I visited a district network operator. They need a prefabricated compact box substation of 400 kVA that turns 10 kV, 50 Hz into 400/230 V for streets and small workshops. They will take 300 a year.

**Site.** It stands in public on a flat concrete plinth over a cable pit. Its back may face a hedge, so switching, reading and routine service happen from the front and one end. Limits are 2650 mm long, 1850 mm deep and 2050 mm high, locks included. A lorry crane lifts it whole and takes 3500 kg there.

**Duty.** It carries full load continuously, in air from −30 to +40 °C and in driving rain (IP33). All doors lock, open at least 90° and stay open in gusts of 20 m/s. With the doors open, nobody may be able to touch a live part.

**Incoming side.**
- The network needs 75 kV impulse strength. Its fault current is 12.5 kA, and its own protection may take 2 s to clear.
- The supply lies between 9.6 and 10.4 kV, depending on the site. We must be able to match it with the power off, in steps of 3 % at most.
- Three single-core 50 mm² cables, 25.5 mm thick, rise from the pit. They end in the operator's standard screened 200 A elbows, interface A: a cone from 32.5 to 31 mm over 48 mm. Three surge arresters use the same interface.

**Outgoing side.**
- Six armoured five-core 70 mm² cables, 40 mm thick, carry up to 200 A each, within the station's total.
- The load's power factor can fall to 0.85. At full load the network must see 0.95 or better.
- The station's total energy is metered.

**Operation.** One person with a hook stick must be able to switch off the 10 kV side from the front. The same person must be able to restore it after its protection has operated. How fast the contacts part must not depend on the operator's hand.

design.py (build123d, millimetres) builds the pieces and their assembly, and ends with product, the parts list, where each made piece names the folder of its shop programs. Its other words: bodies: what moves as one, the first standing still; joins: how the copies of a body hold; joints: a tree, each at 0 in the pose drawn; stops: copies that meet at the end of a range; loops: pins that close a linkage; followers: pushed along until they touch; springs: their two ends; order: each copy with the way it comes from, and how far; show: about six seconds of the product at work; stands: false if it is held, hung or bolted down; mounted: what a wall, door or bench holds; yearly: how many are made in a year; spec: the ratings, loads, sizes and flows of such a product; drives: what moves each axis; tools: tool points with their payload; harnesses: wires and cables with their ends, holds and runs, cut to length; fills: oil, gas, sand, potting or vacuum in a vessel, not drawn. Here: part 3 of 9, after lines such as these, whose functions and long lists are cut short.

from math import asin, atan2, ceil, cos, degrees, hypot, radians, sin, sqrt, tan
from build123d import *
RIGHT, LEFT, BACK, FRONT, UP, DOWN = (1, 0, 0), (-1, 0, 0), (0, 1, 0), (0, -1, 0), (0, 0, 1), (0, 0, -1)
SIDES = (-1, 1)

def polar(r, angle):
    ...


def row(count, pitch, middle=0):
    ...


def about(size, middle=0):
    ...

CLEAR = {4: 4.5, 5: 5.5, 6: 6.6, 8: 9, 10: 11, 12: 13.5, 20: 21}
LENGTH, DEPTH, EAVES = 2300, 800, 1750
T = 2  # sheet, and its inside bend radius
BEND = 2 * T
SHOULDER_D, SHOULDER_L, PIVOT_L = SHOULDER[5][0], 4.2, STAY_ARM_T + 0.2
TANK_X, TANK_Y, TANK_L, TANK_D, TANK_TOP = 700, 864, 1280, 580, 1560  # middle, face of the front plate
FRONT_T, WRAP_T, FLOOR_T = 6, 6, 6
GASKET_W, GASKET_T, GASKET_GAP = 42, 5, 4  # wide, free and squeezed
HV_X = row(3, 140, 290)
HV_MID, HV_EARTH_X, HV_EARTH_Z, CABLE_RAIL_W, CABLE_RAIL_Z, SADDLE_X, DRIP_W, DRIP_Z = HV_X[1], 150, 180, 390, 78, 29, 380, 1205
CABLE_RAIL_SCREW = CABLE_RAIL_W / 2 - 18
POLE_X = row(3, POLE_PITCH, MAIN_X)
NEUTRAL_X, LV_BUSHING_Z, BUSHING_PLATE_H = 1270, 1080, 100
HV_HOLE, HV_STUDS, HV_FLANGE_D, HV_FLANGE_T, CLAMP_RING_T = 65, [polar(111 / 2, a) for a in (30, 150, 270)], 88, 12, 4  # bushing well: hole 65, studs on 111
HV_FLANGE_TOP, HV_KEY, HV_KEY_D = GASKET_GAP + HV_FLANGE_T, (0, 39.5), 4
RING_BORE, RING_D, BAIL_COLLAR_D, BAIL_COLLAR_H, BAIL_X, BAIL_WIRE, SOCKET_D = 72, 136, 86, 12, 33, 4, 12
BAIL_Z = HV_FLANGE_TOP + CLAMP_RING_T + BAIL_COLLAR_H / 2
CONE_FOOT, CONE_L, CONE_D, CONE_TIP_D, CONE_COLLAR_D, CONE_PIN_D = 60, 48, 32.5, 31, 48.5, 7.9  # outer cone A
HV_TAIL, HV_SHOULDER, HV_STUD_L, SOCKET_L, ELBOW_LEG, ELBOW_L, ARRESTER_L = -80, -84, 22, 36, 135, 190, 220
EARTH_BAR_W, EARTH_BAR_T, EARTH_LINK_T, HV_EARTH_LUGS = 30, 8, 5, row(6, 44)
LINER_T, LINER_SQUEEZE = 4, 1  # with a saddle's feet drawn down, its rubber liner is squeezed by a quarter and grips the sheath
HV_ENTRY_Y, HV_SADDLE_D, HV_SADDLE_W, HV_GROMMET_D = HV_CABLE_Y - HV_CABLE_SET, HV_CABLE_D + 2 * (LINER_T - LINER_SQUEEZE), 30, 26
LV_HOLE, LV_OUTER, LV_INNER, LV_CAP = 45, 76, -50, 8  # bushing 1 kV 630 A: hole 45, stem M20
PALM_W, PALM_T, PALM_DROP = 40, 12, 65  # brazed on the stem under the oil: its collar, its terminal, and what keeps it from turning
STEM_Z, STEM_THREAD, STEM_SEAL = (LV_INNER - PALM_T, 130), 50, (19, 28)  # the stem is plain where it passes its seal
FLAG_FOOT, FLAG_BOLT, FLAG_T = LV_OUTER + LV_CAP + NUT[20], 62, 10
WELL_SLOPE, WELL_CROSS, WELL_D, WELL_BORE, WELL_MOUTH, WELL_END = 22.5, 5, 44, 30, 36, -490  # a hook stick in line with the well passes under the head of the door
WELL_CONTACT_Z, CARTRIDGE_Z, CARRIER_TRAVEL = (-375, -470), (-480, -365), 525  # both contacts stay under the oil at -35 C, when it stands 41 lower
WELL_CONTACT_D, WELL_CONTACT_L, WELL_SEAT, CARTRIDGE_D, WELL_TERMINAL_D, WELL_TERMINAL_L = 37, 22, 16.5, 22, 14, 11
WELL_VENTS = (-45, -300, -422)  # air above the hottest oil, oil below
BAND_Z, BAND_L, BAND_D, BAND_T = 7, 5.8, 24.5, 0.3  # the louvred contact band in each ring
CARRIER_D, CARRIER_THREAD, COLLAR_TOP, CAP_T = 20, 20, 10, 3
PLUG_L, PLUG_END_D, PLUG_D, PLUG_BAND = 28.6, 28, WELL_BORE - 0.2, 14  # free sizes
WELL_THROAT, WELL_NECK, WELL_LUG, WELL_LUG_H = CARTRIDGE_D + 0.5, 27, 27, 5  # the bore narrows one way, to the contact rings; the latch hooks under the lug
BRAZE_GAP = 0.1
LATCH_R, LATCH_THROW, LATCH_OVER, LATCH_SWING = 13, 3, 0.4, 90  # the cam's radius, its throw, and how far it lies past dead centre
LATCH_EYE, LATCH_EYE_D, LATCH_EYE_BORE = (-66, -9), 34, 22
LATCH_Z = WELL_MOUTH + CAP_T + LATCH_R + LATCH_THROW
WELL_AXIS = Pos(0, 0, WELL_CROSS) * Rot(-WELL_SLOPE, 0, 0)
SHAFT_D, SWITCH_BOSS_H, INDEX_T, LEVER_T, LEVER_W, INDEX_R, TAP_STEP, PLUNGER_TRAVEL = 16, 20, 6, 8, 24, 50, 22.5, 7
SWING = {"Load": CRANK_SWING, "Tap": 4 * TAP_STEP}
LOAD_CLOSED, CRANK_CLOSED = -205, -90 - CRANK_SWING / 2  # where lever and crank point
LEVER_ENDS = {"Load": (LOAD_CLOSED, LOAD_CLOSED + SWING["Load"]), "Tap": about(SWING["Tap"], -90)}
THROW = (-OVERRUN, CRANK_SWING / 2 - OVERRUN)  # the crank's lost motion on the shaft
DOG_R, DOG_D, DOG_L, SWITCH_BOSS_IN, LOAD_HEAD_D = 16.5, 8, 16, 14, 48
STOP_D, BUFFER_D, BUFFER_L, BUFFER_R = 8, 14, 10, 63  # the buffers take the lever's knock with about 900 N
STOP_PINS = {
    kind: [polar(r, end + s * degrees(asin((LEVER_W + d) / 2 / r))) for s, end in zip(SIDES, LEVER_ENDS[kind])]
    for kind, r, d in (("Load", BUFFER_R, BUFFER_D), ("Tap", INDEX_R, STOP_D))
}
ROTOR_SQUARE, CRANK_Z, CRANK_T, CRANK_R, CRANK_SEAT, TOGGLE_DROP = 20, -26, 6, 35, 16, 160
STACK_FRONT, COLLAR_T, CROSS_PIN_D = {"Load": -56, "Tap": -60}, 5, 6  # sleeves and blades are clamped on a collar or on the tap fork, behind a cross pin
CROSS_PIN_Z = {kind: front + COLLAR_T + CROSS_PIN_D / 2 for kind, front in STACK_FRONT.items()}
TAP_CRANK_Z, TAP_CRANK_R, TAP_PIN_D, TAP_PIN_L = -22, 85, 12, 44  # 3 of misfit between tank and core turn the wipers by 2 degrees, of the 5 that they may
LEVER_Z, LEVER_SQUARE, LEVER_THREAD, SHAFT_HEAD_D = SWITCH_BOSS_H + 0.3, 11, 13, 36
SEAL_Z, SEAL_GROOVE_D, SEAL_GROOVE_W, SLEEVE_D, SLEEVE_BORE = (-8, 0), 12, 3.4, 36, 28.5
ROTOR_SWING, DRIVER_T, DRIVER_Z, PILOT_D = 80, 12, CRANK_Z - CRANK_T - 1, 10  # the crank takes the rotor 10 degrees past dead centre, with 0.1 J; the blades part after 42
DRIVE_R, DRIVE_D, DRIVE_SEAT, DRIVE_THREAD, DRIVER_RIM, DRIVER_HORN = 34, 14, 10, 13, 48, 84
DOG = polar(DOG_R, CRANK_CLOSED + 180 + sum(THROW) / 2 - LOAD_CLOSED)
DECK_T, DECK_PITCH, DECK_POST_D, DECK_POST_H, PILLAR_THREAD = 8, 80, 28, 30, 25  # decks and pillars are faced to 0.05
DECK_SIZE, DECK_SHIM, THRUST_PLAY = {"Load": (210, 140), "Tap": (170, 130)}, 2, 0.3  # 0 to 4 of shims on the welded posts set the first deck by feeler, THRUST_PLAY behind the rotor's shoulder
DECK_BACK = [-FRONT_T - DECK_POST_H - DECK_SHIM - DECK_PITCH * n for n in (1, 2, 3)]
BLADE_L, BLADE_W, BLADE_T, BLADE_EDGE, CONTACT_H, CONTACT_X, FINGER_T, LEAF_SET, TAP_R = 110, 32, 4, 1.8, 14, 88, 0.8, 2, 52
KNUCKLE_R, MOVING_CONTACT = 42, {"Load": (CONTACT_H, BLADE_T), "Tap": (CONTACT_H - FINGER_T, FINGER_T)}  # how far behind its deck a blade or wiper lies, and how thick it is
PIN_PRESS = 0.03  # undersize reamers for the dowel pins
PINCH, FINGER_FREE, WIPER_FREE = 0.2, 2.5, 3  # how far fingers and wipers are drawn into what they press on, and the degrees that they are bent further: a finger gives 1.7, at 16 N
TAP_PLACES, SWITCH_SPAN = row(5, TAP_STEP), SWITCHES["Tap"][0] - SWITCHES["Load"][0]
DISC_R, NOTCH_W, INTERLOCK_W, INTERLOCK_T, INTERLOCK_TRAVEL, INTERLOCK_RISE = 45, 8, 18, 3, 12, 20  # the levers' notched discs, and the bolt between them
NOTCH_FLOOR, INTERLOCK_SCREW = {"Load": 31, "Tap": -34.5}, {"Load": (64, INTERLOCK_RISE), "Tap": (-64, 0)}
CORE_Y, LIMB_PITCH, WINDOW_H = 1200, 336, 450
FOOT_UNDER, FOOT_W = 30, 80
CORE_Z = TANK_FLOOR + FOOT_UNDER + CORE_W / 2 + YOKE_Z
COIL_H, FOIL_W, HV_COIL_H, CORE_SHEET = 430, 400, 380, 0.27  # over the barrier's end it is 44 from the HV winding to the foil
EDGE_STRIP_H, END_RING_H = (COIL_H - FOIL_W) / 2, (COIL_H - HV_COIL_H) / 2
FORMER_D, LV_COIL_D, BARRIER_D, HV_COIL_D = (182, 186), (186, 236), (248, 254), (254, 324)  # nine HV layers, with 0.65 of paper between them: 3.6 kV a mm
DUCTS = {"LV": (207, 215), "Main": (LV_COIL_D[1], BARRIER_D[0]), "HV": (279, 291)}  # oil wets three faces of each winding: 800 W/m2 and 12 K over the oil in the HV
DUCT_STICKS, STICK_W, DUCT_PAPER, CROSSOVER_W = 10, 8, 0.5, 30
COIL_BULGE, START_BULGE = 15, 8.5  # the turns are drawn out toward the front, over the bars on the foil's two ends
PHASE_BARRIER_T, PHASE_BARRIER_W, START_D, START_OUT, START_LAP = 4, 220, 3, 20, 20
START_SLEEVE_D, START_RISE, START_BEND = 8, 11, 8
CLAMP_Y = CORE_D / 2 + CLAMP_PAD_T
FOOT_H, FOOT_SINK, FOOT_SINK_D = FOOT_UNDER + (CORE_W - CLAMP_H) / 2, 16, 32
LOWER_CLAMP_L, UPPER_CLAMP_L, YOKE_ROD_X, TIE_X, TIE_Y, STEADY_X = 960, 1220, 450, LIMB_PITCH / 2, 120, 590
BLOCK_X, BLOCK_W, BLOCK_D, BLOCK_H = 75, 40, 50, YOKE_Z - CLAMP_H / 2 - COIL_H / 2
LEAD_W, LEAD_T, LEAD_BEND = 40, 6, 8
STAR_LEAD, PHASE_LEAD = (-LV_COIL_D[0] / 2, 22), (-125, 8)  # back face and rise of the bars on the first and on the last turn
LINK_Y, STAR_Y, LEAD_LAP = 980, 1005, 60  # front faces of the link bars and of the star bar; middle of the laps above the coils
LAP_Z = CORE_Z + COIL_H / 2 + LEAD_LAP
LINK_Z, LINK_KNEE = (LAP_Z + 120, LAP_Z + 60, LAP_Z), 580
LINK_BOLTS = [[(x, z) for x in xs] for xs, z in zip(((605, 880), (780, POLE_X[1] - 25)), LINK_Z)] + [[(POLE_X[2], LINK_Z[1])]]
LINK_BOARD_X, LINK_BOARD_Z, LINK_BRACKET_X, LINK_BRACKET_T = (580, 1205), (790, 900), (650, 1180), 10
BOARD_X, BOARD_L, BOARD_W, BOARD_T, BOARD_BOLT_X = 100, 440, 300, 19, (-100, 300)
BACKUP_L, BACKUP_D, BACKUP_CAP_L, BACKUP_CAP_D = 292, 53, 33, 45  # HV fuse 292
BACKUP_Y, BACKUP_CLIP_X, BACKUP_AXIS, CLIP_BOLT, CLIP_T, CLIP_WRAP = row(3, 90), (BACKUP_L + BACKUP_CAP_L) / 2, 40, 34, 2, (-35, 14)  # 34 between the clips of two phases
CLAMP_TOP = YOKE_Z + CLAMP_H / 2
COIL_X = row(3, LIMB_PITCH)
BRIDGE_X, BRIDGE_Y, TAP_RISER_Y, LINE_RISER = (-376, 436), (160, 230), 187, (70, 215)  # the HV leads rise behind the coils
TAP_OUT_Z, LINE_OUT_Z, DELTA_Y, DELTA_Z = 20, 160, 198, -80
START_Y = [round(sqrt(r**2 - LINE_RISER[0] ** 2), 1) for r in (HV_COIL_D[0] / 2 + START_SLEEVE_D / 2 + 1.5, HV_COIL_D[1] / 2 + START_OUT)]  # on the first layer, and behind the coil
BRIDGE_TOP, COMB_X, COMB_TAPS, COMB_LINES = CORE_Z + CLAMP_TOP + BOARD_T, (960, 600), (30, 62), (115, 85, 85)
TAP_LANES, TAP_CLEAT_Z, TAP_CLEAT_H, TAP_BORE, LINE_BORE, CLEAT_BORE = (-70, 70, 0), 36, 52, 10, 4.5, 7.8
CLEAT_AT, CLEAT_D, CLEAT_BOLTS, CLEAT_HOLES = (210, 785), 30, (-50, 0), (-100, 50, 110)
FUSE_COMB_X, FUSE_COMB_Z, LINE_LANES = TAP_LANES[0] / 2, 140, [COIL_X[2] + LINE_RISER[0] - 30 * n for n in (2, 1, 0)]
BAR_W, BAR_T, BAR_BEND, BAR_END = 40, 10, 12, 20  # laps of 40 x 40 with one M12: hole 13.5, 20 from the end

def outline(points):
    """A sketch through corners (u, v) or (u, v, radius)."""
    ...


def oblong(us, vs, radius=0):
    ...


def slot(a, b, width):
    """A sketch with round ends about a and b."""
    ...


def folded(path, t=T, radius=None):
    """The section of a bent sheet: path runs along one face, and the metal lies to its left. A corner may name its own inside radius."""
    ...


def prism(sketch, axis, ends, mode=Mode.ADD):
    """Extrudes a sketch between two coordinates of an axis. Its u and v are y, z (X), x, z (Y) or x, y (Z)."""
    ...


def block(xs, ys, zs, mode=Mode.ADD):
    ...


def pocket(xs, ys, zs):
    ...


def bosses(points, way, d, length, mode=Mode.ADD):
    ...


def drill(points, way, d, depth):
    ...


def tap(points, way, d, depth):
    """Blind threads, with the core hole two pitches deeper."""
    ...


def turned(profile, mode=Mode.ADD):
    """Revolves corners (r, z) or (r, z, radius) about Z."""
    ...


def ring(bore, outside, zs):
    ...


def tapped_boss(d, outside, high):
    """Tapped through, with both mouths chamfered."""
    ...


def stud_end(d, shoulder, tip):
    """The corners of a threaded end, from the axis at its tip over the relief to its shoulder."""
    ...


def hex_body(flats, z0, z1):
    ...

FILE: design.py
def make_core_foot():
    with BuildPart() as part:
        block(about(FOOT_W), about(2 * TIE_Y + 70), (0, FOOT_H))
        pocket(about(FOOT_W), about(2 * CLAMP_Y), (FOOT_UNDER, FOOT_H))
        drill([(0, s * TIE_Y, 0) for s in SIDES], UP, CLEAR[12], FOOT_H)
        drill([(0, y, 0) for y in row(3, TIE_Y)], UP, FOOT_SINK_D, FOOT_SINK)  # for the bolts' heads and the floor's peg
    return part.part


def make_coil_former():
    with BuildPart() as part:
        ring(*FORMER_D, about(COIL_H))
    return part.part


def coil_outline(d, bulge=COIL_BULGE):
    return slot((0, 0), (0, -bulge), d)


def coil_ring(ds, high):
    prism(coil_outline(ds[1]), "Z", about(high))
    prism(coil_outline(ds[0]), "Z", about(high), Mode.SUBTRACT)


def duct_room(ds):
    """A sketch of the gap between two layers, but for the place at the back where the conductor crosses it."""
    with BuildSketch() as sketch:
        with Locations((0, -COIL_BULGE / 2)):
            SlotCenterToCenter(COIL_BULGE, ds[1], rotation=90)
            SlotCenterToCenter(COIL_BULGE, ds[0], rotation=90, mode=Mode.SUBTRACT)
        with Locations((0, ds[0] / 2)):
            Rectangle(CROSSOVER_W, CROSSOVER_W, mode=Mode.SUBTRACT)
    return sketch.sketch


def make_lv_winding(high=FOIL_W):
    """The foil starts on the star lead in its bore, and ends on the phase lead in its outer face."""
    zs, (start, _), (finish, _) = about(high), STAR_LEAD, PHASE_LEAD
    with BuildPart() as part:
        prism(coil_outline(LV_COIL_D[1]), "Z", zs)
        prism(coil_outline(LV_COIL_D[0], START_BULGE), "Z", zs, Mode.SUBTRACT)
        block(about(LEAD_W + 10), (start - LEAD_T, start - 2 * LEAD_T), zs)
        pocket(about(LEAD_W + 1), (finish, finish - 2 * LEAD_T), zs)
        prism(duct_room(DUCTS["LV"]), "Z", zs, Mode.SUBTRACT)
    return part.part


def make_edge_strip():
    """Paper as thick as the foil, wound in along each of its edges. It covers them, and takes the clamps' pressure."""
    return make_lv_winding(EDGE_STRIP_H)


def make_duct_ladder(kind):
    """Pressboard sticks on a paper, wound in between two layers."""
    (bore, outside), zs = DUCTS[kind], about(HV_COIL_H if kind == "HV" else COIL_H)
    with BuildPart() as part:
        prism(duct_room((outside - 2 * DUCT_PAPER, outside)), "Z", zs)
        for angle in row(DUCT_STICKS, 360 / DUCT_STICKS, 90):
            centre = Pos(0, -COIL_BULGE if sin(radians(angle)) < -0.1 else 0)
            prism(centre * Rot(0, 0, angle) * oblong((bore / 2, outside / 2 - 0.2), about(STICK_W)), "Z", zs)
    return part.part


def make_barrier():
    with BuildPart() as part:
        coil_ring(BARRIER_D, COIL_H)
    return part.part


def make_hv_winding():
    """Parted in its outer layer, where six taps leave 1273, 1243, 1212, 1182 or 1152 turns in circuit."""
    with BuildPart() as part:
        coil_ring(HV_COIL_D, HV_COIL_H)
        prism(duct_room(DUCTS["HV"]), "Z", about(COIL_H), Mode.SUBTRACT)
        drill([(LINE_RISER[0], START_Y[0], HV_COIL_H / 2)], DOWN, START_D + BRAZE_GAP, START_LAP)
    return part.part


def make_end_ring():
    """Slotted over the winding's duct, and parted for the start lead."""
    r, wide = sum(DUCTS["HV"]) / 4, 8
    with BuildPart() as part:
        coil_ring((HV_COIL_D[0] + 1, HV_COIL_D[1]), END_RING_H)
        with BuildSketch(Plane.XY.offset(-END_RING_H / 2)):
            for y, start in [(0, a) for a in (2, 31, 70, 98, 126, 154)] + [(-COIL_BULGE, a) for a in row(6, 30, 259)]:
                with BuildLine(mode=Mode.PRIVATE):
                    track = CenterArc((0, y), r, start, 21)
                SlotArc(track, wide)
        extrude(amount=END_RING_H, mode=Mode.SUBTRACT)
        pocket(about(START_SLEEVE_D + 2, LINE_RISER[0]), (0, HV_COIL_D[1]), about(END_RING_H))
    return part.part


def start_lead_path():
    """In y and z, from its lap on the HV winding's first layer, out through the end ring and down behind the coil."""
    first, behind = START_Y
    return [(first, -START_LAP), (first, START_RISE), (behind, START_RISE), (behind, LINE_OUT_Z - 35 - HV_COIL_H / 2)]


def make_start_lead():
    with BuildPart() as part:
        with BuildLine(Plane.YZ):
            FilletPolyline(*start_lead_path(), radius=START_BEND)
        with BuildSketch(Plane.XY.offset(-START_LAP)), Locations((0, START_Y[0])):
            Circle(START_D / 2)
        sweep()
    return part.part


def make_start_sleeve():
    """Covers the start lead from the winding to the taped joints."""
    (first, _), *bends, (behind, _) = start_lead_path()
    with BuildPart() as part:
        with BuildLine(Plane.YZ):
            FilletPolyline((first, 0), *bends, (behind, LINE_OUT_Z + 12 - HV_COIL_H / 2), radius=START_BEND)
        with BuildSketch(), Locations((0, first)):
            Circle(START_SLEEVE_D / 2)
            Circle((START_D + BRAZE_GAP) / 2, mode=Mode.SUBTRACT)
        sweep()
    return part.part


def make_phase_barrier():
    """Stands between two HV windings, from yoke to yoke."""
    with BuildPart() as part:
        block(about(PHASE_BARRIER_T), about(PHASE_BARRIER_W), about(WINDOW_H))
    return part.part


def make_pressure_block():
    with BuildPart() as part:
        block(about(BLOCK_W), about(BLOCK_D), about(BLOCK_H))
    return part.part


def make_pressure_bar():
    with BuildPart() as part:
        block(about(2 * BLOCK_X + BLOCK_W), about(BLOCK_D), about(BLOCK_H))
    return part.part


def coil_lead_path(lead, front):
    """Runs along the whole width of the foil, passes under the clamp and stands up again with its front face at the given y."""
    (start, rise), y = lead, front - CORE_Y + LEAD_T
    return [(start, -COIL_H), (start, rise + LEAD_T), (y, rise + LEAD_T), (y, LEAD_LAP + LEAD_W / 2)]


def lead_bar(path):
    prism(folded(path, LEAD_T, LEAD_BEND), "X", about(LEAD_W))


def make_phase_lead():
    with BuildPart() as part:
        lead_bar(coil_lead_path(PHASE_LEAD, LINK_Y - LEAD_T))
    return part.part


def make_star_lead():
    with BuildPart() as part:
        lead_bar(coil_lead_path(STAR_LEAD, STAR_Y + LEAD_T))
    return part.part


def make_star_bar():
    """From the neutral link's lap."""
    with BuildPart() as part:
        block((TANK_X - LIMB_PITCH - LEAD_W / 2 - NEUTRAL_X, LEAD_W / 2), (0, LEAD_T), about(LEAD_W))
    return part.part


def make_link_bar(pole):
    """Rigid, from the lap on a coil's lead along the link board to the foot of its bushing."""
    foot, run, top = (TANK_X + COIL_X[pole], LAP_Z), LINK_Z[pole], (POLE_X[pole], LINK_Z[0])
    corners = [Vector(p) for p in dict.fromkeys([foot, (foot[0] if pole else LINK_KNEE, run), (top[0], run), top])]
    ends = [end + (end - corner).normalized() * LEAD_W / 2 for end, corner in (corners[:2], corners[:-3:-1])]
    with BuildPart() as part:
        with BuildSketch(Plane.XZ):
            with BuildLine():
                FilletPolyline(*[p - Vector(foot) for p in (ends[0], *corners[1:-1], ends[1])], radius=LEAD_W / 2 + 5)
            trace(line_width=LEAD_W)
        extrude(amount=LEAD_T, dir=BACK)
        drill([(x - foot[0], 0, z - LAP_Z) for x, z in LINK_BOLTS[pole]], BACK, CLEAR[8], LEAD_T)
    return part.part


def make_link_bar_l1():
    return make_link_bar(0)


def make_link_bar_l2():
    return make_link_bar(1)


def make_link_bar_l3():
    return make_link_bar(2)


def make_link_board():
    """From its lower left corner. It holds the three link bars against the forces of a short circuit."""
    (left, right), (foot, top) = LINK_BOARD_X, LINK_BOARD_Z
    with BuildPart() as part:
        block((0, right - left), (0, BOARD_T), (0, top - foot))
        drill([(x - left, 0, z - foot) for bolts in LINK_BOLTS for x, z in bolts], BACK, CLEAR[8], BOARD_T)
        drill([(x - left, 0, LINK_Z[1] - foot) for x in LINK_BRACKET_X], BACK, CLEAR[10], BOARD_T)
    return part.part


def link_bracket_path():
    """In y and z, from its lap on the upper clamp: forward, and down behind the link board."""
    board, bolt = LINK_Y + LEAD_T + BOARD_T - CORE_Y + TIE_Y, LINK_Z[1] - CORE_Z - CLAMP_TOP
    return [(BAR_END, LINK_BRACKET_T), (board, LINK_BRACKET_T), (board, bolt - BAR_END)]


def make_link_bracket():
    *_, (board, tip) = path = link_bracket_path()
    with BuildPart() as part:
        prism(folded(path, LINK_BRACKET_T, BAR_BEND), "X", about(LEAD_W))
        drill([(0, board, tip + BAR_END)], BACK, 10, LINK_BRACKET_T)
    return part.part


def link_lap(pole):
    """The front face of a flexible link, where it lies on its link bar or, as the fourth, on the star bar."""
    return (POLE_X[pole], LINK_Y - LEAD_T, LINK_Z[0]) if pole < 3 else (NEUTRAL_X, STAR_Y - LEAD_T, LAP_Z)


def link_reach(pole):
    """From there to the bolt of the bushing's palm."""
    return Vector((*POLE_X, NEUTRAL_X)[pole], TANK_Y - LV_INNER + PALM_T, LV_BUSHING_Z - PALM_DROP) - Vector(link_lap(pole))


def make_bushing_link(pole):
    """Copper foils with press-welded ends; its crank gives to heat and misfit."""
    (_, y, reach), flat = link_reach(pole), LEAD_W / 2 + 10
    with BuildPart() as part:
        lead_bar([(LEAD_T, -LEAD_W / 2), (LEAD_T, flat), (y + LEAD_T, reach - flat), (y + LEAD_T, reach + LEAD_W / 2)])
        drill([(0, y, reach)], BACK, CLEAR[12], LEAD_T)
    return part.part


def make_lead_bridge():
    """Stands out behind the upper clamp on two arms, and carries the rising tap and line leads."""
    arms = [corner for x in BOARD_BOLT_X[::-1] for corner in ((-x - 25, BRIDGE_Y[0], 8), (-x - 25, CLAMP_Y + 5, 8), (25 - x, CLAMP_Y + 5, 8), (25 - x, BRIDGE_Y[0], 8))]
    (left, right), (front, back) = BRIDGE_X, BRIDGE_Y
    with BuildPart() as part:
        prism(outline([(left, front, 8), *arms, (right, front, 8), (right, back, 8), (left, back, 8)]), "Z", (0, BOARD_T))
        drill([(-x, TIE_Y, 0) for x in BOARD_BOLT_X], UP, CLEAR[10], BOARD_T)
        drill([(x, TAP_RISER_Y, 0) for x in COIL_X], UP, TAP_BORE, BOARD_T)
        drill([(x + LINE_RISER[0], LINE_RISER[1], 0) for x in COIL_X], UP, LINE_BORE, BOARD_T)
    return part.part


def make_lead_comb():
    """Stands on the bridge, and keeps apart the leads that run along it."""
    with BuildPart() as part:
        block(about(BOARD_T), BRIDGE_Y, (0, COMB_LINES[0] + 15))
        drill([(-BOARD_T / 2, TAP_RISER_Y, z) for z in COMB_TAPS], RIGHT, TAP_BORE, BOARD_T)
        drill([(-BOARD_T / 2, LINE_RISER[1], z) for z in COMB_LINES[:2]], RIGHT, LINE_BORE, BOARD_T)
    return part.part


def make_line_comb():
    """Stands on the bridge's front edge, and takes the three leads that come from the backup fuses."""
    with BuildPart() as part:
        block((LINE_LANES[0] - 15, LINE_LANES[-1] + 15), (0, BOARD_T), (0, COMB_LINES[0] + 15))
        drill([(x, 0, z) for x, z in zip(LINE_LANES, COMB_LINES)], BACK, LINE_BORE, BOARD_T)
    return part.part


def make_fuse_comb():
    """Straddles the tap cleat, and carries the two long leads to the backup fuses."""
    foot, back, top, half = CLEAT_D + 5, BACKUP_Y[-1] + 20, FUSE_COMB_Z + 20, CLEAT_D / 2
    halving = [(-half, 0), (-half, TAP_CLEAT_H + 6, 6), (half, TAP_CLEAT_H + 6, 6), (half, 0)]
    with BuildPart() as part:
        prism(outline([(-foot, 0), *halving, (foot, 0), (foot, 60, 10), (back, top - 40, 6), (back, top, 6), (-foot, top, 6)]), "X", about(BOARD_T))
        drill([(-BOARD_T / 2, y, FUSE_COMB_Z) for y in BACKUP_Y[1:]], RIGHT, CLEAT_BORE, BOARD_T)
    return part.part


def make_tap_cleat():
    """Carries the tap leads over the upper yoke."""
    with BuildPart() as part:
        block(about(2 * max(TAP_LANES) + 40), about(CLEAT_D), (0, TAP_CLEAT_H))
        drill([(x, -CLEAT_D / 2, TAP_CLEAT_Z) for x in TAP_LANES], BACK, TAP_BORE, CLEAT_D)
    return part.part


def make_lead_block():
    """Sits on the back of an HV winding, and carries the long link of the delta."""
    with BuildPart() as part:
        prism(oblong(about(30), (0, DELTA_Y + 15), 4), "Z", about(BOARD_T))
        drill([(0, 0, -BOARD_T / 2)], UP, HV_COIL_D[1], BOARD_T)
        drill([(-15, DELTA_Y, 0)], RIGHT, LINE_BORE, 30)
    return part.part


def make_lead_cleat():
    """Holds the three incoming leads off the front plate."""
    with BuildPart() as part:
        block((CLEAT_HOLES[0] - 20, CLEAT_HOLES[-1] + 20), about(CLEAT_D), (0, CLEAT_D))
        drill([(x, 0, 0) for x in CLEAT_BOLTS], UP, CLEAR[10], CLEAT_D)
        drill([(x, -CLEAT_D / 2, CLEAT_D / 2) for x in CLEAT_HOLES], BACK, CLEAT_BORE, CLEAT_D)
    return part.part


def make_fuse_board():
    with BuildPart() as part:
        block(about(BOARD_L), about(BOARD_W), (-BOARD_T, 0))
        drill([(x - BOARD_X, s * TIE_Y, 0) for x in BOARD_BOLT_X for s in SIDES], DOWN, CLEAR[10], BOARD_T)
        drill([(s * (BACKUP_CLIP_X + CLIP_BOLT), y, 0) for y in BACKUP_Y for s in SIDES], DOWN, CLEAR[8], BOARD_T)
    return part.part


def make_fuse_clip():
    """From the middle of a cap of the HV fuse 292. Two jaws grip the cap; two ears stop it, and the tail takes bolt and lug."""
    r, stop = BACKUP_CAP_D / 2, BACKUP_CAP_L / 2 + 1 + CLIP_T
    under, over = CLIP_WRAP
    belly = Vector(0, BACKUP_AXIS) + polar((r + CLIP_T) / cos(radians(over - under) / 2), (over + under) / 2)
    waist, mouth = belly + polar(18, under - 90), belly + polar(13, over + 90)
    lip = mouth + polar(9, 60)
    jaw = [(waist.X, 0), (waist.X, waist.Y), (belly.X, belly.Y, r), (mouth.X, mouth.Y), (lip.X, lip.Y)]
    with BuildPart() as part:
        prism(folded([(-y, *rest) for y, *rest in jaw[::-1]] + jaw, CLIP_T, 2 * CLIP_T), "X", (-15, 6))
        prism(oblong((0, CLIP_BOLT + 12), about(20), 3), "Z", (0, CLIP_T))
        block((8, 13), about(42), (0, CLIP_T))
        for s in SIDES:
            prism(folded([(8, 0), (stop, 0), (stop, BACKUP_AXIS)], CLIP_T, 2 * CLIP_T), "Y", (s * 13, s * 21))
        drill([(CLIP_BOLT, 0, 0)], UP, CLEAR[8], CLIP_T)
    return part.part


def make_backup_fuse():
    body, tip = BACKUP_L / 2, BACKUP_L / 2 + BACKUP_CAP_L
    half = [(0, tip), (BACKUP_CAP_D / 2, tip, 2), (BACKUP_CAP_D / 2, body), (BACKUP_D / 2, body, 2)]
    with BuildPart() as part:
        turned([(r, -z, *more) for r, z, *more in half] + half[::-1])
    return part.part


# ---------------------------------------------------------------- bushings and bayonet fuses, z out of the tank


def make_hv_bushing():
    tip = CONE_FOOT + CONE_L
    with BuildPart() as part:
        turned([
            (8, HV_TAIL), (19, HV_TAIL, 4), (30, -15), (31, 0), (HV_HOLE / 2 - 0.5, GASKET_GAP), (HV_FLANGE_D / 2, GASKET_GAP), (HV_FLANGE_D / 2, HV_FLANGE_TOP, 1),
            (CONE_COLLAR_D / 2, HV_FLANGE_TOP, 5), (CONE_COLLAR_D / 2, CONE_FOOT), (CONE_D / 2, CONE_FOOT), (CONE_TIP_D / 2, tip, 1), (8, tip),
        ])
        bosses([(*HV_KEY, HV_FLANGE_TOP)], UP, HV_KEY_D, CLAMP_RING_T)  # keys it to the clamp ring
    return part.part


def make_hv_conductor():
    tip = CONE_FOOT + CONE_L
    with BuildPart() as part:
        turned([*stud_end(8, HV_SHOULDER, HV_SHOULDER - HV_STUD_L), (8, HV_SHOULDER), (8, tip), (0, tip)])
        drill([(0, 0, tip)], DOWN, SOCKET_D, SOCKET_L)
    return part.part


def make_hv_gasket():
    with BuildPart() as part:
        ring(HV_HOLE, HV_FLANGE_D - 6, about(GASKET_T, GASKET_GAP / 2))
    return part.part


def make_contact_socket():
    """From the cone's tip. Its sprung band grips the elbow's probe."""
    r, grip = CONE_PIN_D / 2 + 0.2, CONE_PIN_D / 2 - PINCH
    with BuildPart() as part:
        turned([(r + 1, 0), (r, -2), (r, -10), (grip, -16), (grip, -18), (r, -24), (r, 2 - SOCKET_L), (SOCKET_D / 2, 2 - SOCKET_L), (SOCKET_D / 2, 0)])
    return part.part


def ring_blank(collar=0):
    """From the seat, on which its skirt is drawn down: that leaves the gasket 4 of its 5, in a closed groove."""
    top, bore, skirt = HV_FLANGE_TOP + CLAMP_RING_T, RING_BORE / 2, HV_FLANGE_D / 2 + 0.5
    front = [(BAIL_COLLAR_D / 2, top), (BAIL_COLLAR_D / 2, top + collar)] if collar else []
    with BuildPart() as part:
        turned([(skirt, 0), (RING_D / 2, 0), (RING_D / 2, top), *front, (bore, top + collar), (bore, HV_FLANGE_TOP), (skirt, HV_FLANGE_TOP)])
    return part.part


def make_clamp_ring():
    with BuildPart() as part:
        add(ring_blank())
        drill([(*at, 0) for at in HV_STUDS], UP, CLEAR[10], BAIL_Z)
    return part.part


def make_bail_ring():
    """A bushing's clamp ring, with a collar whose two holes take the hooks of the bail."""
    with BuildPart() as part:
        add(ring_blank(BAIL_COLLAR_H))
        drill([(*at, 0) for at in HV_STUDS], UP, CLEAR[10], BAIL_Z)
        drill([(*HV_KEY, HV_FLANGE_TOP)], UP, HV_KEY_D + 0.5, BAIL_Z)
        drill([(-BAIL_COLLAR_D / 2, 0, BAIL_Z)], RIGHT, BAIL_WIRE + 0.2, BAIL_COLLAR_D)
    return part.part


def make_bail():
    """Two hooked wires and a yoke, which sprung thumb nuts press on the back of the plug."""
    back = ELBOW_LEG + 40
    with BuildPart() as part:
        prism(oblong(about(2 * BAIL_X + 8), about(52), 6), "Z", (back, back + 3))
        pocket(about(11), about(38), (back, back + 3))
        for s in SIDES:
            bosses([(s * BAIL_X, 0, BAIL_Z - BAIL_WIRE / 2)], UP, BAIL_WIRE, back + 24 - BAIL_Z)
            bosses([(s * BAIL_X, 0, BAIL_Z)], (s, 0, 0), BAIL_WIRE - 0.1, BAIL_COLLAR_D / 2 - BAIL_X)
            bosses([(s * BAIL_X, 0, back + 3)], UP, 10, 14)
    return part.part


def elbow_head():
    """Screened rubber, 1 smaller across than cone A, with its probe and pulling eye."""
    tip = CONE_FOOT + CONE_L
    turned([
        (0, tip - 32), (CONE_PIN_D / 2, tip - 32), (CONE_PIN_D / 2, tip), (CONE_TIP_D / 2 - 0.5, tip), (CONE_D / 2 - 0.5, CONE_FOOT),
        (30, CONE_FOOT, 2), (30, ELBOW_LEG + 40, 12), (0, ELBOW_LEG + 40),
    ])
    bosses([(-5, 0, ELBOW_LEG + 52)], RIGHT, 36, 10)
    drill([(-5, 0, ELBOW_LEG + 54)], RIGHT, 20, 10)


def make_elbow():
    with BuildPart() as part:
        elbow_head()
        bosses([(0, 0, ELBOW_LEG)], FRONT, 48, ELBOW_L - 50)
        bosses([(0, 0, ELBOW_LEG)], FRONT, 36, ELBOW_L)
    return part.part


def make_arrester():
    with BuildPart() as part:
        elbow_head()
        bosses([(0, 0, ELBOW_LEG)], FRONT, 48, 50)
        bosses([(0, -50, ELBOW_LEG)], FRONT, 60, ARRESTER_L - 50)
        bosses([(0, -ARRESTER_L, ELBOW_LEG)], FRONT, 16, 10)
    return part.part

def make_fuse_well():
    """Along its bore; the flange lies aslant. A cone leads the fuse into the rings, and the one core draws out through the mouth."""
    first = WELL_CONTACT_Z[0] + WELL_CONTACT_L / 2 + 2
    with BuildPart() as part:
        with Locations(WELL_AXIS.inverse() * Pos(0, 0, GASKET_GAP + HV_FLANGE_T / 2)):
            Cylinder(HV_FLANGE_D / 2, HV_FLANGE_T)
        with Locations(WELL_AXIS.inverse() * Pos(0, 0, GASKET_GAP / 2)):
            Cone(HV_HOLE / 2 - 2.2, HV_HOLE / 2 - 0.2, GASKET_GAP)  # centres the gasket
        bosses([(0, 0, WELL_END)], UP, WELL_D, WELL_MOUTH - WELL_END)
        block(about(WELL_BORE), (-WELL_LUG, 0), (WELL_MOUTH - WELL_LUG_H, WELL_MOUTH))
        turned([(0, WELL_END), (WELL_THROAT / 2, WELL_END), (WELL_THROAT / 2, first), (WELL_NECK / 2, first + 12), (WELL_BORE / 2, 0), (WELL_BORE / 2, WELL_MOUTH), (0, WELL_MOUTH)], Mode.SUBTRACT)
        drill([(0, 0, z - WELL_CONTACT_L / 2) for z in WELL_CONTACT_Z], UP, WELL_CONTACT_D, WELL_CONTACT_L)
        drill([(0, 0, z) for z in WELL_CONTACT_Z], RIGHT, WELL_TERMINAL_D - BRAZE_GAP, WELL_D)
        drill([(-WELL_D / 2, 0, z) for z in WELL_VENTS], RIGHT, 10, WELL_D)
    return part.part


def make_well_contact():
    with BuildPart() as part:
        ring(CARTRIDGE_D + 0.5, WELL_CONTACT_D, about(WELL_CONTACT_L))
        drill([(0, 0, BAND_Z - BAND_L / 2 - 0.1)], UP, BAND_D, BAND_L + 0.2)
        drill([(WELL_SEAT, 0, 0)], RIGHT, WELL_TERMINAL_D, WELL_CONTACT_D / 2)
        drill([(0, 0, 0)], RIGHT, CLEAR[6], WELL_SEAT)
    return part.part


def make_contact_spring():
    """An arched strip, rolled to an open ring."""
    rim, crest = BAND_D / 2, CARTRIDGE_D / 2 - PINCH + BAND_T
    with BuildPart() as part:
        with BuildSketch(Plane.XZ):
            arch = [(rim, -BAND_L / 2), (crest, -0.5), (crest, 0.5), (rim, BAND_L / 2)]
            Polygon(*arch, *[(r - BAND_T, z) for r, z in arch[::-1]], align=None)
        revolve(axis=Axis.Z, revolution_arc=325)
    return part.part


def make_well_terminal():
    with BuildPart() as part:
        tapped_boss(6, WELL_TERMINAL_D - BRAZE_GAP, WELL_TERMINAL_L)
    return part.part


def make_bayonet_fuse():
    foot, top = CARTRIDGE_Z
    r = CARTRIDGE_D / 2
    with BuildPart() as part:
        turned([(0, foot - 4), (r - 3, foot - 4), (r, foot), (r, foot + 22), (r - 1.5, foot + 24), (r - 1.5, top - 24), (r, top - 22), (r, top), (4, top), (4, top + 14), (0, top + 14)])
    return part.part


def make_fuse_carrier():
    with BuildPart() as part:
        bosses([(0, 0, 0)], DOWN, CARRIER_D, -CARTRIDGE_Z[1])
        tap([(0, 0, CARTRIDGE_Z[1])], UP, 8, 20)
        tap([(0, 0, 0)], DOWN, 8, CARRIER_THREAD + 4)
    return part.part


def make_carrier_stem():
    """Its collar lies under the plug, and the latch turns on its cross pin."""
    r, top = CARRIER_D / 2, LATCH_Z + 7
    with BuildPart() as part:
        turned([*stud_end(8, 0, -CARRIER_THREAD), (r, 0), (14, 4), (14, COLLAR_TOP), (r, COLLAR_TOP), (r, LATCH_Z - 1), (r - 3.5, top), (0, top)])
        drill([(-r, 0, LATCH_Z)], RIGHT, 6 - PIN_PRESS, CARRIER_D)
    return part.part


def make_carrier_plug():
    """About its middle. Free, it slides in the well; the latch shortens it by 2.6, until it fills the bore and seals."""
    half = [(CARRIER_D / 2, PLUG_L / 2), (PLUG_END_D / 2, PLUG_L / 2), (PLUG_D / 2, PLUG_BAND / 2)]
    with BuildPart() as part:
        turned([*[(r, -z) for r, z in half], *half[::-1]])
    return part.part


def make_carrier_cap():
    with BuildPart() as part:
        ring(CARRIER_D + 0.3, WELL_D + 4, (0, CAP_T))
    return part.part


def make_carrier_latch():
    """From its pin, lying down. Its cheeks are cams that press the cap and swell the plug, and hook under the well's lug; their eyes take the operating stick. Open, its back lies on the stem."""
    half, back, sole, nose = CARRIER_D / 2 + 0.3 + T, CARRIER_D / 2 + 0.05 + T, -LATCH_R - LATCH_THROW, LATCH_R + LATCH_OVER
    (y, z), r, top = LATCH_EYE, LATCH_EYE_D / 2, back - BEND
    gap, catch = -WELL_LUG - 0.5, sole - CAP_T - WELL_LUG_H - 3.5
    hook = [(gap - 13, z - r, 4), (gap - 7, catch - 6, 4), (gap + 3.5, catch - 6, 2), (gap + 3.5, catch), (gap, catch, 1), (gap, sole, 1)]
    cheek = outline([(y - r, top, r - 1), (y - r, z - r, r - 1), *hook, (nose, sole, LATCH_R), (nose, top)])
    with BuildPart() as part:
        prism(folded([(half, 0), (half, back), (-half, back), (-half, 0)]), "Y", (-45, nose))
        for s in SIDES:
            prism(cheek, "X", (s * half, s * (half - T)))
        drill([(-half, y, z)], RIGHT, LATCH_EYE_BORE, 2 * half)
        drill([(-half, 0, 0)], RIGHT, 6.2, 2 * half)
    return part.part


def make_drip_tray():
    with BuildPart() as part:
        prism(folded([(-12, 110), (-30, 110), (-30, 0), (12, 0)]), "X", about(DRIP_W))
    return part.part


def make_tray_end():
    """Shuts an end of the drip tray, which then holds 0.6 litres."""
    with BuildPart() as part:
        prism(oblong((-30, -12), (0, 110)), "X", about(T))
    return part.part


def make_drip_pad():
    with BuildPart() as part:
        block(about(DRIP_W - 4), (T - 30, T - 25), (6, 104))
    return part.part


def make_cable_rail():
    """On the rear sill: 430 of free cable above its saddles let an elbow be pulled and parked on bends of 14 diameters."""
    half, face = CABLE_RAIL_W / 2, DEPTH - T - HV_ENTRY_Y - HV_SADDLE_D / 2
    with BuildPart() as part:
        prism(folded([(half - 30, 0), (half, 0), (half, face), (-half, face), (-half, 0), (30 - half, 0)], 3), "Y", about(40))
        drill([(x - HV_MID + s * SADDLE_X, 0, face) for x in HV_X for s in SIDES], DOWN, 6, 3)
        drill([(s * CABLE_RAIL_SCREW, 0, 0) for s in SIDES], UP, 6, 3)
    return part.part


def make_cable_saddle():
    r, foot = HV_SADDLE_D / 2, SADDLE_X + 9
    with BuildPart() as part:
        prism(outline([(-foot, 0), (foot, 0), (foot, 6), (r + 5, 6), (r + 5, 2 * r + 5, r + 4), (-r - 5, 2 * r + 5, r + 4), (-r - 5, 6), (-foot, 6)]), "Y", about(HV_SADDLE_W))
        prism(slot((0, -r), (0, r), HV_SADDLE_D), "Y", about(HV_SADDLE_W), Mode.SUBTRACT)
        drill([(s * SADDLE_X, 0, 0) for s in SIDES], UP, CLEAR[6], 6)
    return part.part


def make_liner(d, length):
    """A strip of rubber, wrapped round a cable; at its free thickness."""
    with BuildPart() as part:
        ring(d, d + 2 * LINER_T, about(length))
    return part.part


def make_hv_earth_bar():
    with BuildPart() as part:
        block(about(2 * HV_EARTH_X + 40), about(EARTH_BAR_W), (0, EARTH_BAR_T))
        drill([(s * HV_EARTH_X, 0, 0) for s in SIDES], UP, CLEAR[12], EARTH_BAR_T)
        drill([(x, 0, 0) for x in HV_EARTH_LUGS], UP, 8, EARTH_BAR_T)
    return part.part


def make_outer_porcelain():
    with BuildPart() as part:
        turned([
            (11, -26), (21, -26, 2), (21, GASKET_GAP), (35, GASKET_GAP, 2), (35, 22, 4), (25, 28, 3), (25, 40, 3), (35, 42, 3), (35, 52, 3), (25, 60, 4),
            (25, LV_OUTER, 1), (16, LV_OUTER), (16, LV_OUTER - 8), (11, LV_OUTER - 8),
        ])
    return part.part


def make_inner_porcelain():
    with BuildPart() as part:
        turned([(11, LV_INNER), (28, LV_INNER, 2), (35, -32, 4), (35, -FRONT_T - 2, 2), (23, -FRONT_T - 2), (23, -30, 2), (11, -30)])
    return part.part


def make_lv_gasket():
    with BuildPart() as part:
        ring(LV_HOLE - 2, 66, about(GASKET_T, GASKET_GAP / 2))
    return part.part


def make_lv_cushion():
    with BuildPart() as part:
        ring(LV_HOLE - 2, 66, (-FRONT_T - 2, -FRONT_T))
    return part.part


def make_stem_seal():
    with BuildPart() as part:
        ring(*STEM_SEAL, about(10, LV_OUTER - 4))
    return part.part


def make_stem_cap():
    with BuildPart() as part:
        turned([(10.25, 0), (24, 0), (24, 3), (18, LV_CAP), (10.25, LV_CAP)])
    return part.part


def make_lv_stem():
    with BuildPart() as part:
        bosses([(0, 0, STEM_Z[0])], UP, 20, STEM_Z[1] - STEM_Z[0])  # threaded M20 at its outer end
        chamfer(part.edges().filter_by(GeomType.CIRCLE), 1.5)
    return part.part


def make_stem_palm():
    """From the face that bears on the inner porcelain."""
    with BuildPart() as part:
        block(about(PALM_W), (-PALM_DROP - 15, PALM_W / 2), (-PALM_T, 0))
        drill([(0, 0, 0)], DOWN, 20 + 2 * BRAZE_GAP, PALM_T)
        drill([(0, -PALM_DROP, 0)], DOWN, CLEAR[12], PALM_T)
    return part.part


def make_flag_terminal():
    """DIN 43675: screwed on the stem, where it locks the seal's nut, and clamped by two screws across its slit."""
    with BuildPart() as part:
        prism(oblong((-20, 34), about(34), 6), "Z", (0, 38))
        block(about(BAR_W), about(FLAG_T), (38, FLAG_BOLT + BAR_END))
        drill([(0, 0, 0)], UP, 20, 37)
        pocket((0, 34), about(2), (0, 34))
        bosses([(24, 17, z) for z in about(18, 19)], BACK, 13, 6)
        drill([(0, -FLAG_T / 2, FLAG_BOLT)], BACK, 14, FLAG_T)
    return part.part


# ---------------------------------------------------------------- load switch and tap switch, z out of the tank


def make_switch_boss():
    seat = SWITCH_BOSS_H - INDEX_T
    with BuildPart() as part:
        turned([(SHAFT_D / 2, 3 - SWITCH_BOSS_IN), (SHAFT_D / 2 + 1, -SWITCH_BOSS_IN), (18, -SWITCH_BOSS_IN), (18, 0), (25, 0), (25, seat), (20, seat), (20, SWITCH_BOSS_H), (SHAFT_D / 2, SWITCH_BOSS_H)])
    return part.part


def lever_plate(kind, angles, top):
    prism(oblong(about(150), (-66, top), 10), "Z", (0, INDEX_T))
    drill([(*INTERLOCK_SCREW[kind], 0)], UP, 5, INDEX_T)
    drill([(0, 0, 0)], UP, 40.3, INDEX_T)
    drill([(*polar(INDEX_R, a), 0) for a in angles], UP, 6.3, INDEX_T)
    drill([(*at, 0) for at in STOP_PINS[kind]], UP, STOP_D - PIN_PRESS, INDEX_T)


def make_index_plate():
    """The tap switch's plunger drops into one of five holes."""
    with BuildPart() as part:
        lever_plate("Tap", [place - 90 for place in TAP_PLACES], 34)
    return part.part


def make_stop_plate():
    """A locking pin goes through the load switch's lever, open or closed."""
    with BuildPart() as part:
        lever_plate("Load", LEVER_ENDS["Load"], 56)
    return part.part


def turned_shaft(kind):
    """The journal with two O-ring grooves, and a head inside the tank: plain for the tap crank, or with the crank's seat and the load rotor's pilot."""
    r, head, back, end, crank = SHAFT_D / 2 - 0.025, (LOAD_HEAD_D if kind == "Load" else SHAFT_HEAD_D) / 2, -SWITCH_BOSS_IN - 0.2, LEVER_Z + LEVER_T - 0.3, CRANK_Z - CRANK_T
    grooves = [corner for near, far in (about(SEAL_GROOVE_W, z) for z in SEAL_Z) for corner in ((r, near), (SEAL_GROOVE_D / 2, near), (SEAL_GROOVE_D / 2, far), (r, far))]
    pilot, seat = PILOT_D / 2 - 0.1, CRANK_SEAT / 2 - 0.04
    inner_end = {
        "Tap": [(0, TAP_CRANK_Z - CRANK_T - 4), (head, TAP_CRANK_Z - CRANK_T - 4)],
        "Load": [(0, crank - 6), (pilot - 1, crank - 6), (pilot, crank - 5), (pilot, crank), (seat, crank), (seat, CRANK_Z + 0.1), (head, CRANK_Z + 0.1)],
    }
    with BuildPart() as part:
        turned([*inner_end[kind], (head, back), (r, back), *grooves, (r, end), (0, end)])
        tap([(0, 0, end)], DOWN, 6, LEVER_THREAD)
    return part.part


def lever_square():
    with BuildSketch(Plane.XY.offset(LEVER_Z)) as waste:
        Circle(SHAFT_D)
        Rectangle(LEVER_SQUARE, LEVER_SQUARE, mode=Mode.SUBTRACT)
    extrude(waste.sketch, LEVER_T, mode=Mode.SUBTRACT)


def make_switch_shaft():
    with BuildPart() as part:
        add(turned_shaft("Tap"))
        lever_square()
    return part.part


def make_tap_crank():
    """Welded on the shaft's head. Its pin turns the fork of the tap switch, which comes down with the core."""
    with BuildPart() as part:
        prism(slot((0, 0), (TAP_CRANK_R, 0), 28), "Z", (-CRANK_T, 0))
        bosses([(0, 0, 0)], DOWN, SHAFT_HEAD_D + 20, CRANK_T)
        drill([(0, 0, 0)], DOWN, SHAFT_HEAD_D + 0.2, CRANK_T)
        drill([(TAP_CRANK_R, 0, 0)], DOWN, TAP_PIN_D + 0.2, CRANK_T)
    return part.part


def make_tap_crank_pin():
    with BuildPart() as part:
        bosses([(0, 0, 0)], DOWN, TAP_PIN_D, TAP_PIN_L)
    return part.part


def make_tap_fork():
    """Points down on the middle tap; its mouth finds the crank's pin from 10 to either side."""
    throat, tip, half = TAP_CRANK_R + 10, TAP_CRANK_R + 28, TAP_PIN_D / 2 + 0.5
    prong = [(0, 16), (throat - 10, 16, 10), (tip, 24, 2), (tip, half + 10, 2), (throat, half, 10), (TAP_CRANK_R - 20, half, 5)]
    with BuildPart() as part:
        prism(outline([(x, -y, *r) for x, y, *r in prong] + prong[::-1]), "Z", (-COLLAR_T, 0))
        bosses([(0, 0, 0)], DOWN, 42, COLLAR_T)
        rotor_hole(COLLAR_T)
    return part.part


def make_load_shaft():
    with BuildPart() as part:
        add(turned_shaft("Load"))
        lever_square()
        drill([(*DOG, CRANK_Z)], UP, DOG_D - PIN_PRESS, -CRANK_Z)
    return part.part


def make_o_ring(bore=SEAL_GROOVE_D, cord=2.5):
    with BuildPart() as part:
        Torus((bore + cord) / 2, cord / 2)
    return part.part


def lever_blank():
    """A disc on the shaft's square, and an arm whose eye takes the hook of the operating stick."""
    prism(slot((0, 0), (90, 0), LEVER_W), "Z", (0, LEVER_T))
    bosses([(0, 0, 0)], UP, 2 * DISC_R, LEVER_T)
    bosses([(90, 0, 0)], UP, 44, LEVER_T)
    drill([(90, 0, 0)], UP, 26, LEVER_T)
    pocket(about(LEVER_SQUARE + 0.2), about(LEVER_SQUARE + 0.2), (0, LEVER_T))


def lever_notch(kind, angle):
    """Lies in line with the interlock bolt when the lever points at that angle."""
    prism(Rot(0, 0, -angle) * oblong((NOTCH_FLOOR[kind], 2 * NOTCH_FLOOR[kind]), about(NOTCH_W, INTERLOCK_SCREW[kind][1])), "Z", (0, LEVER_T), Mode.SUBTRACT)


def make_switch_lever():
    with BuildPart() as part:
        lever_blank()
        drill([(INDEX_R, 0, 0)], UP, 12, LEVER_T)
        for place in TAP_PLACES:
            lever_notch("Tap", place - 90)
    return part.part


def make_load_lever():
    with BuildPart() as part:
        lever_blank()
        drill([(INDEX_R, 0, 0)], UP, 8, LEVER_T)
        lever_notch("Load", LOAD_CLOSED + SWING["Load"])
    return part.part


def make_interlock_bolt():
    """From the load switch's axis. It leaves the tap lever only for the notch of the open load switch, which then can't be closed."""
    left, right = NOTCH_FLOOR["Load"] + INTERLOCK_TRAVEL + 0.5, SWITCH_SPAN + NOTCH_FLOOR["Tap"] - 0.5
    nose, eye = NOTCH_W - 0.8, (SWITCH_SPAN / 2 + 18, INTERLOCK_RISE / 2, 0)
    with BuildPart() as part:
        for kind, axis, tip, shoulder in (("Load", 0, left, left + 14), ("Tap", SWITCH_SPAN, right, right - 11)):
            x, y = INTERLOCK_SCREW[kind]
            prism(oblong((tip, eye[0]), about(nose, y), 1.5), "Z", (0, INTERLOCK_T))
            prism(oblong((shoulder, eye[0]), about(INTERLOCK_W, y), 3), "Z", (0, INTERLOCK_T))
            prism(slot((axis + x + 0.15, y), (axis + x + INTERLOCK_TRAVEL - 0.15, y), SHOULDER_D + 0.3), "Z", (0, INTERLOCK_T), Mode.SUBTRACT)
        bosses([eye], UP, 42, INTERLOCK_T)
        drill([eye], UP, 26, INTERLOCK_T)
    return part.part


def make_plunger_sleeve():
    with BuildPart() as part:
        bosses([(0, 0, 0)], DOWN, 12, LEVER_T - 0.5)
        hex_body(14, 0, 12)
        drill([(0, 0, 12)], DOWN, 6, 20)
    return part.part


def make_plunger_knob():
    with BuildPart() as part:
        turned([(0, -LEVER_T - INDEX_T), (2.4, -LEVER_T - INDEX_T), (3, 1 - LEVER_T - INDEX_T), (3, 12), (7, 12), (7, 22), (12, 24), (12, 32, 3), (0, 32)])
    return part.part


def rotor_end(kind):
    """The back of the stack of sleeves and blades."""
    return DECK_BACK[-1] - sum(MOVING_CONTACT[kind])


def rotor_bar(kind, front):
    end = rotor_end(kind) + 0.3
    block(about(ROTOR_SQUARE), about(ROTOR_SQUARE), (end, front))
    drill([(-ROTOR_SQUARE / 2, 0, CROSS_PIN_Z[kind])], RIGHT, CROSS_PIN_D - PIN_PRESS, ROTOR_SQUARE)
    tap([(0, 0, end)], UP, 10, 26)


def make_load_rotor_bar():
    front = CRANK_Z - CRANK_T - 0.3
    with BuildPart() as part:
        rotor_bar("Load", front)
        drill([(0, 0, front)], DOWN, PILOT_D, 6)
    return part.part


def make_tap_rotor_bar():
    with BuildPart() as part:
        rotor_bar("Tap", CROSS_PIN_Z["Tap"] + 11)
    return part.part


def make_thrust_sleeve(kind):
    """The first sleeve of a rotor. Its shoulder before the first deck alone places the rotor along its axis."""
    deck = DECK_BACK[0] - STACK_FRONT[kind]
    end, shoulder = deck - MOVING_CONTACT[kind][0], deck + DECK_T + THRUST_PLAY
    with BuildPart() as part:
        turned([(SLEEVE_BORE / 2, end), (SLEEVE_D / 2, end), (SLEEVE_D / 2, shoulder), (20, shoulder), (20, 0), (SLEEVE_BORE / 2, 0)])
    return part.part


def make_load_thrust_sleeve():
    return make_thrust_sleeve("Load")


def make_tap_thrust_sleeve():
    return make_thrust_sleeve("Tap")


def make_load_rotor_sleeve():
    with BuildPart() as part:
        ring(SLEEVE_BORE, SLEEVE_D, (BLADE_T - DECK_PITCH, 0))
    return part.part


def make_tap_rotor_sleeve():
    with BuildPart() as part:
        ring(SLEEVE_BORE, SLEEVE_D, (FINGER_T - DECK_PITCH, 0))
    return part.part


def rotor_hole(thickness, angle=0):
    prism(Rot(0, 0, angle) * oblong(about(ROTOR_SQUARE + 0.2), about(ROTOR_SQUARE + 0.2)), "Z", (-thickness, 0), Mode.SUBTRACT)


def make_switch_blade():
    """Its round edges part the fingers."""
    with BuildPart() as part:
        prism(oblong(about(BLADE_W), (-BLADE_T, 0), BLADE_EDGE), "X", about(BLADE_L))
        rotor_hole(BLADE_T)
    return part.part


def contact_leaf(wide, root, reach):
    """A spring under z = 0, round about its fixing. It rises from root to a knuckle at reach, and its tip flares back."""
    rise = LEAF_SET + PINCH + 0.1
    prism(folded([(reach + 6, rise - 3.5), (reach, rise), (root, 0), (0, 0)], FINGER_T, 2), "Y", about(wide))
    bosses([(0, 0, 0)], DOWN, wide, FINGER_T)


def make_tap_wiper():
    """A leaf that bridges two neighbouring studs."""
    with BuildPart() as part:
        contact_leaf(SLEEVE_D, 21, TAP_R - 1)
        rotor_hole(FINGER_T)
    return part.part


def make_toggle_crank():
    """Turns loose on the shaft, whose dog pushes it from either end of the curved slot."""
    with BuildPart() as part:
        prism(slot((-DRIVE_R, 0), (CRANK_R, 0), 26), "Z", (-CRANK_T, 0))
        bosses([(-8, 0, 0)], DOWN, 60, CRANK_T)
        drill([(0, 0, 0)], DOWN, CRANK_SEAT, CRANK_T)
        drill([(CRANK_R, 0, 0)], DOWN, 5, CRANK_T)
        drill([(-DRIVE_R, 0, 0)], DOWN, DRIVE_SEAT, CRANK_T)
        with BuildSketch():
            with BuildLine(mode=Mode.PRIVATE):
                track = CenterArc((0, 0), DOG_R, 180 - (THROW[1] - THROW[0]) / 2, THROW[1] - THROW[0])
            SlotArc(track, DOG_D + 0.4)
        extrude(amount=-CRANK_T, mode=Mode.SUBTRACT)
    return part.part


def make_drive_pin():
    """From its shoulder, which a nut draws against the crank. The driver meets it right behind that shoulder."""
    r, seat, neck, tip = DRIVE_D / 2, DRIVE_SEAT / 2 - 0.02, CRANK_T - 0.5, DRIVER_Z - DRIVER_T - CRANK_Z + CRANK_T
    with BuildPart() as part:
        turned([*stud_end(8, neck, neck + DRIVE_THREAD), (seat, neck), (seat, 0), (r, 0), (r, tip + 0.5), (r - 0.5, tip), (0, tip)])
    return part.part
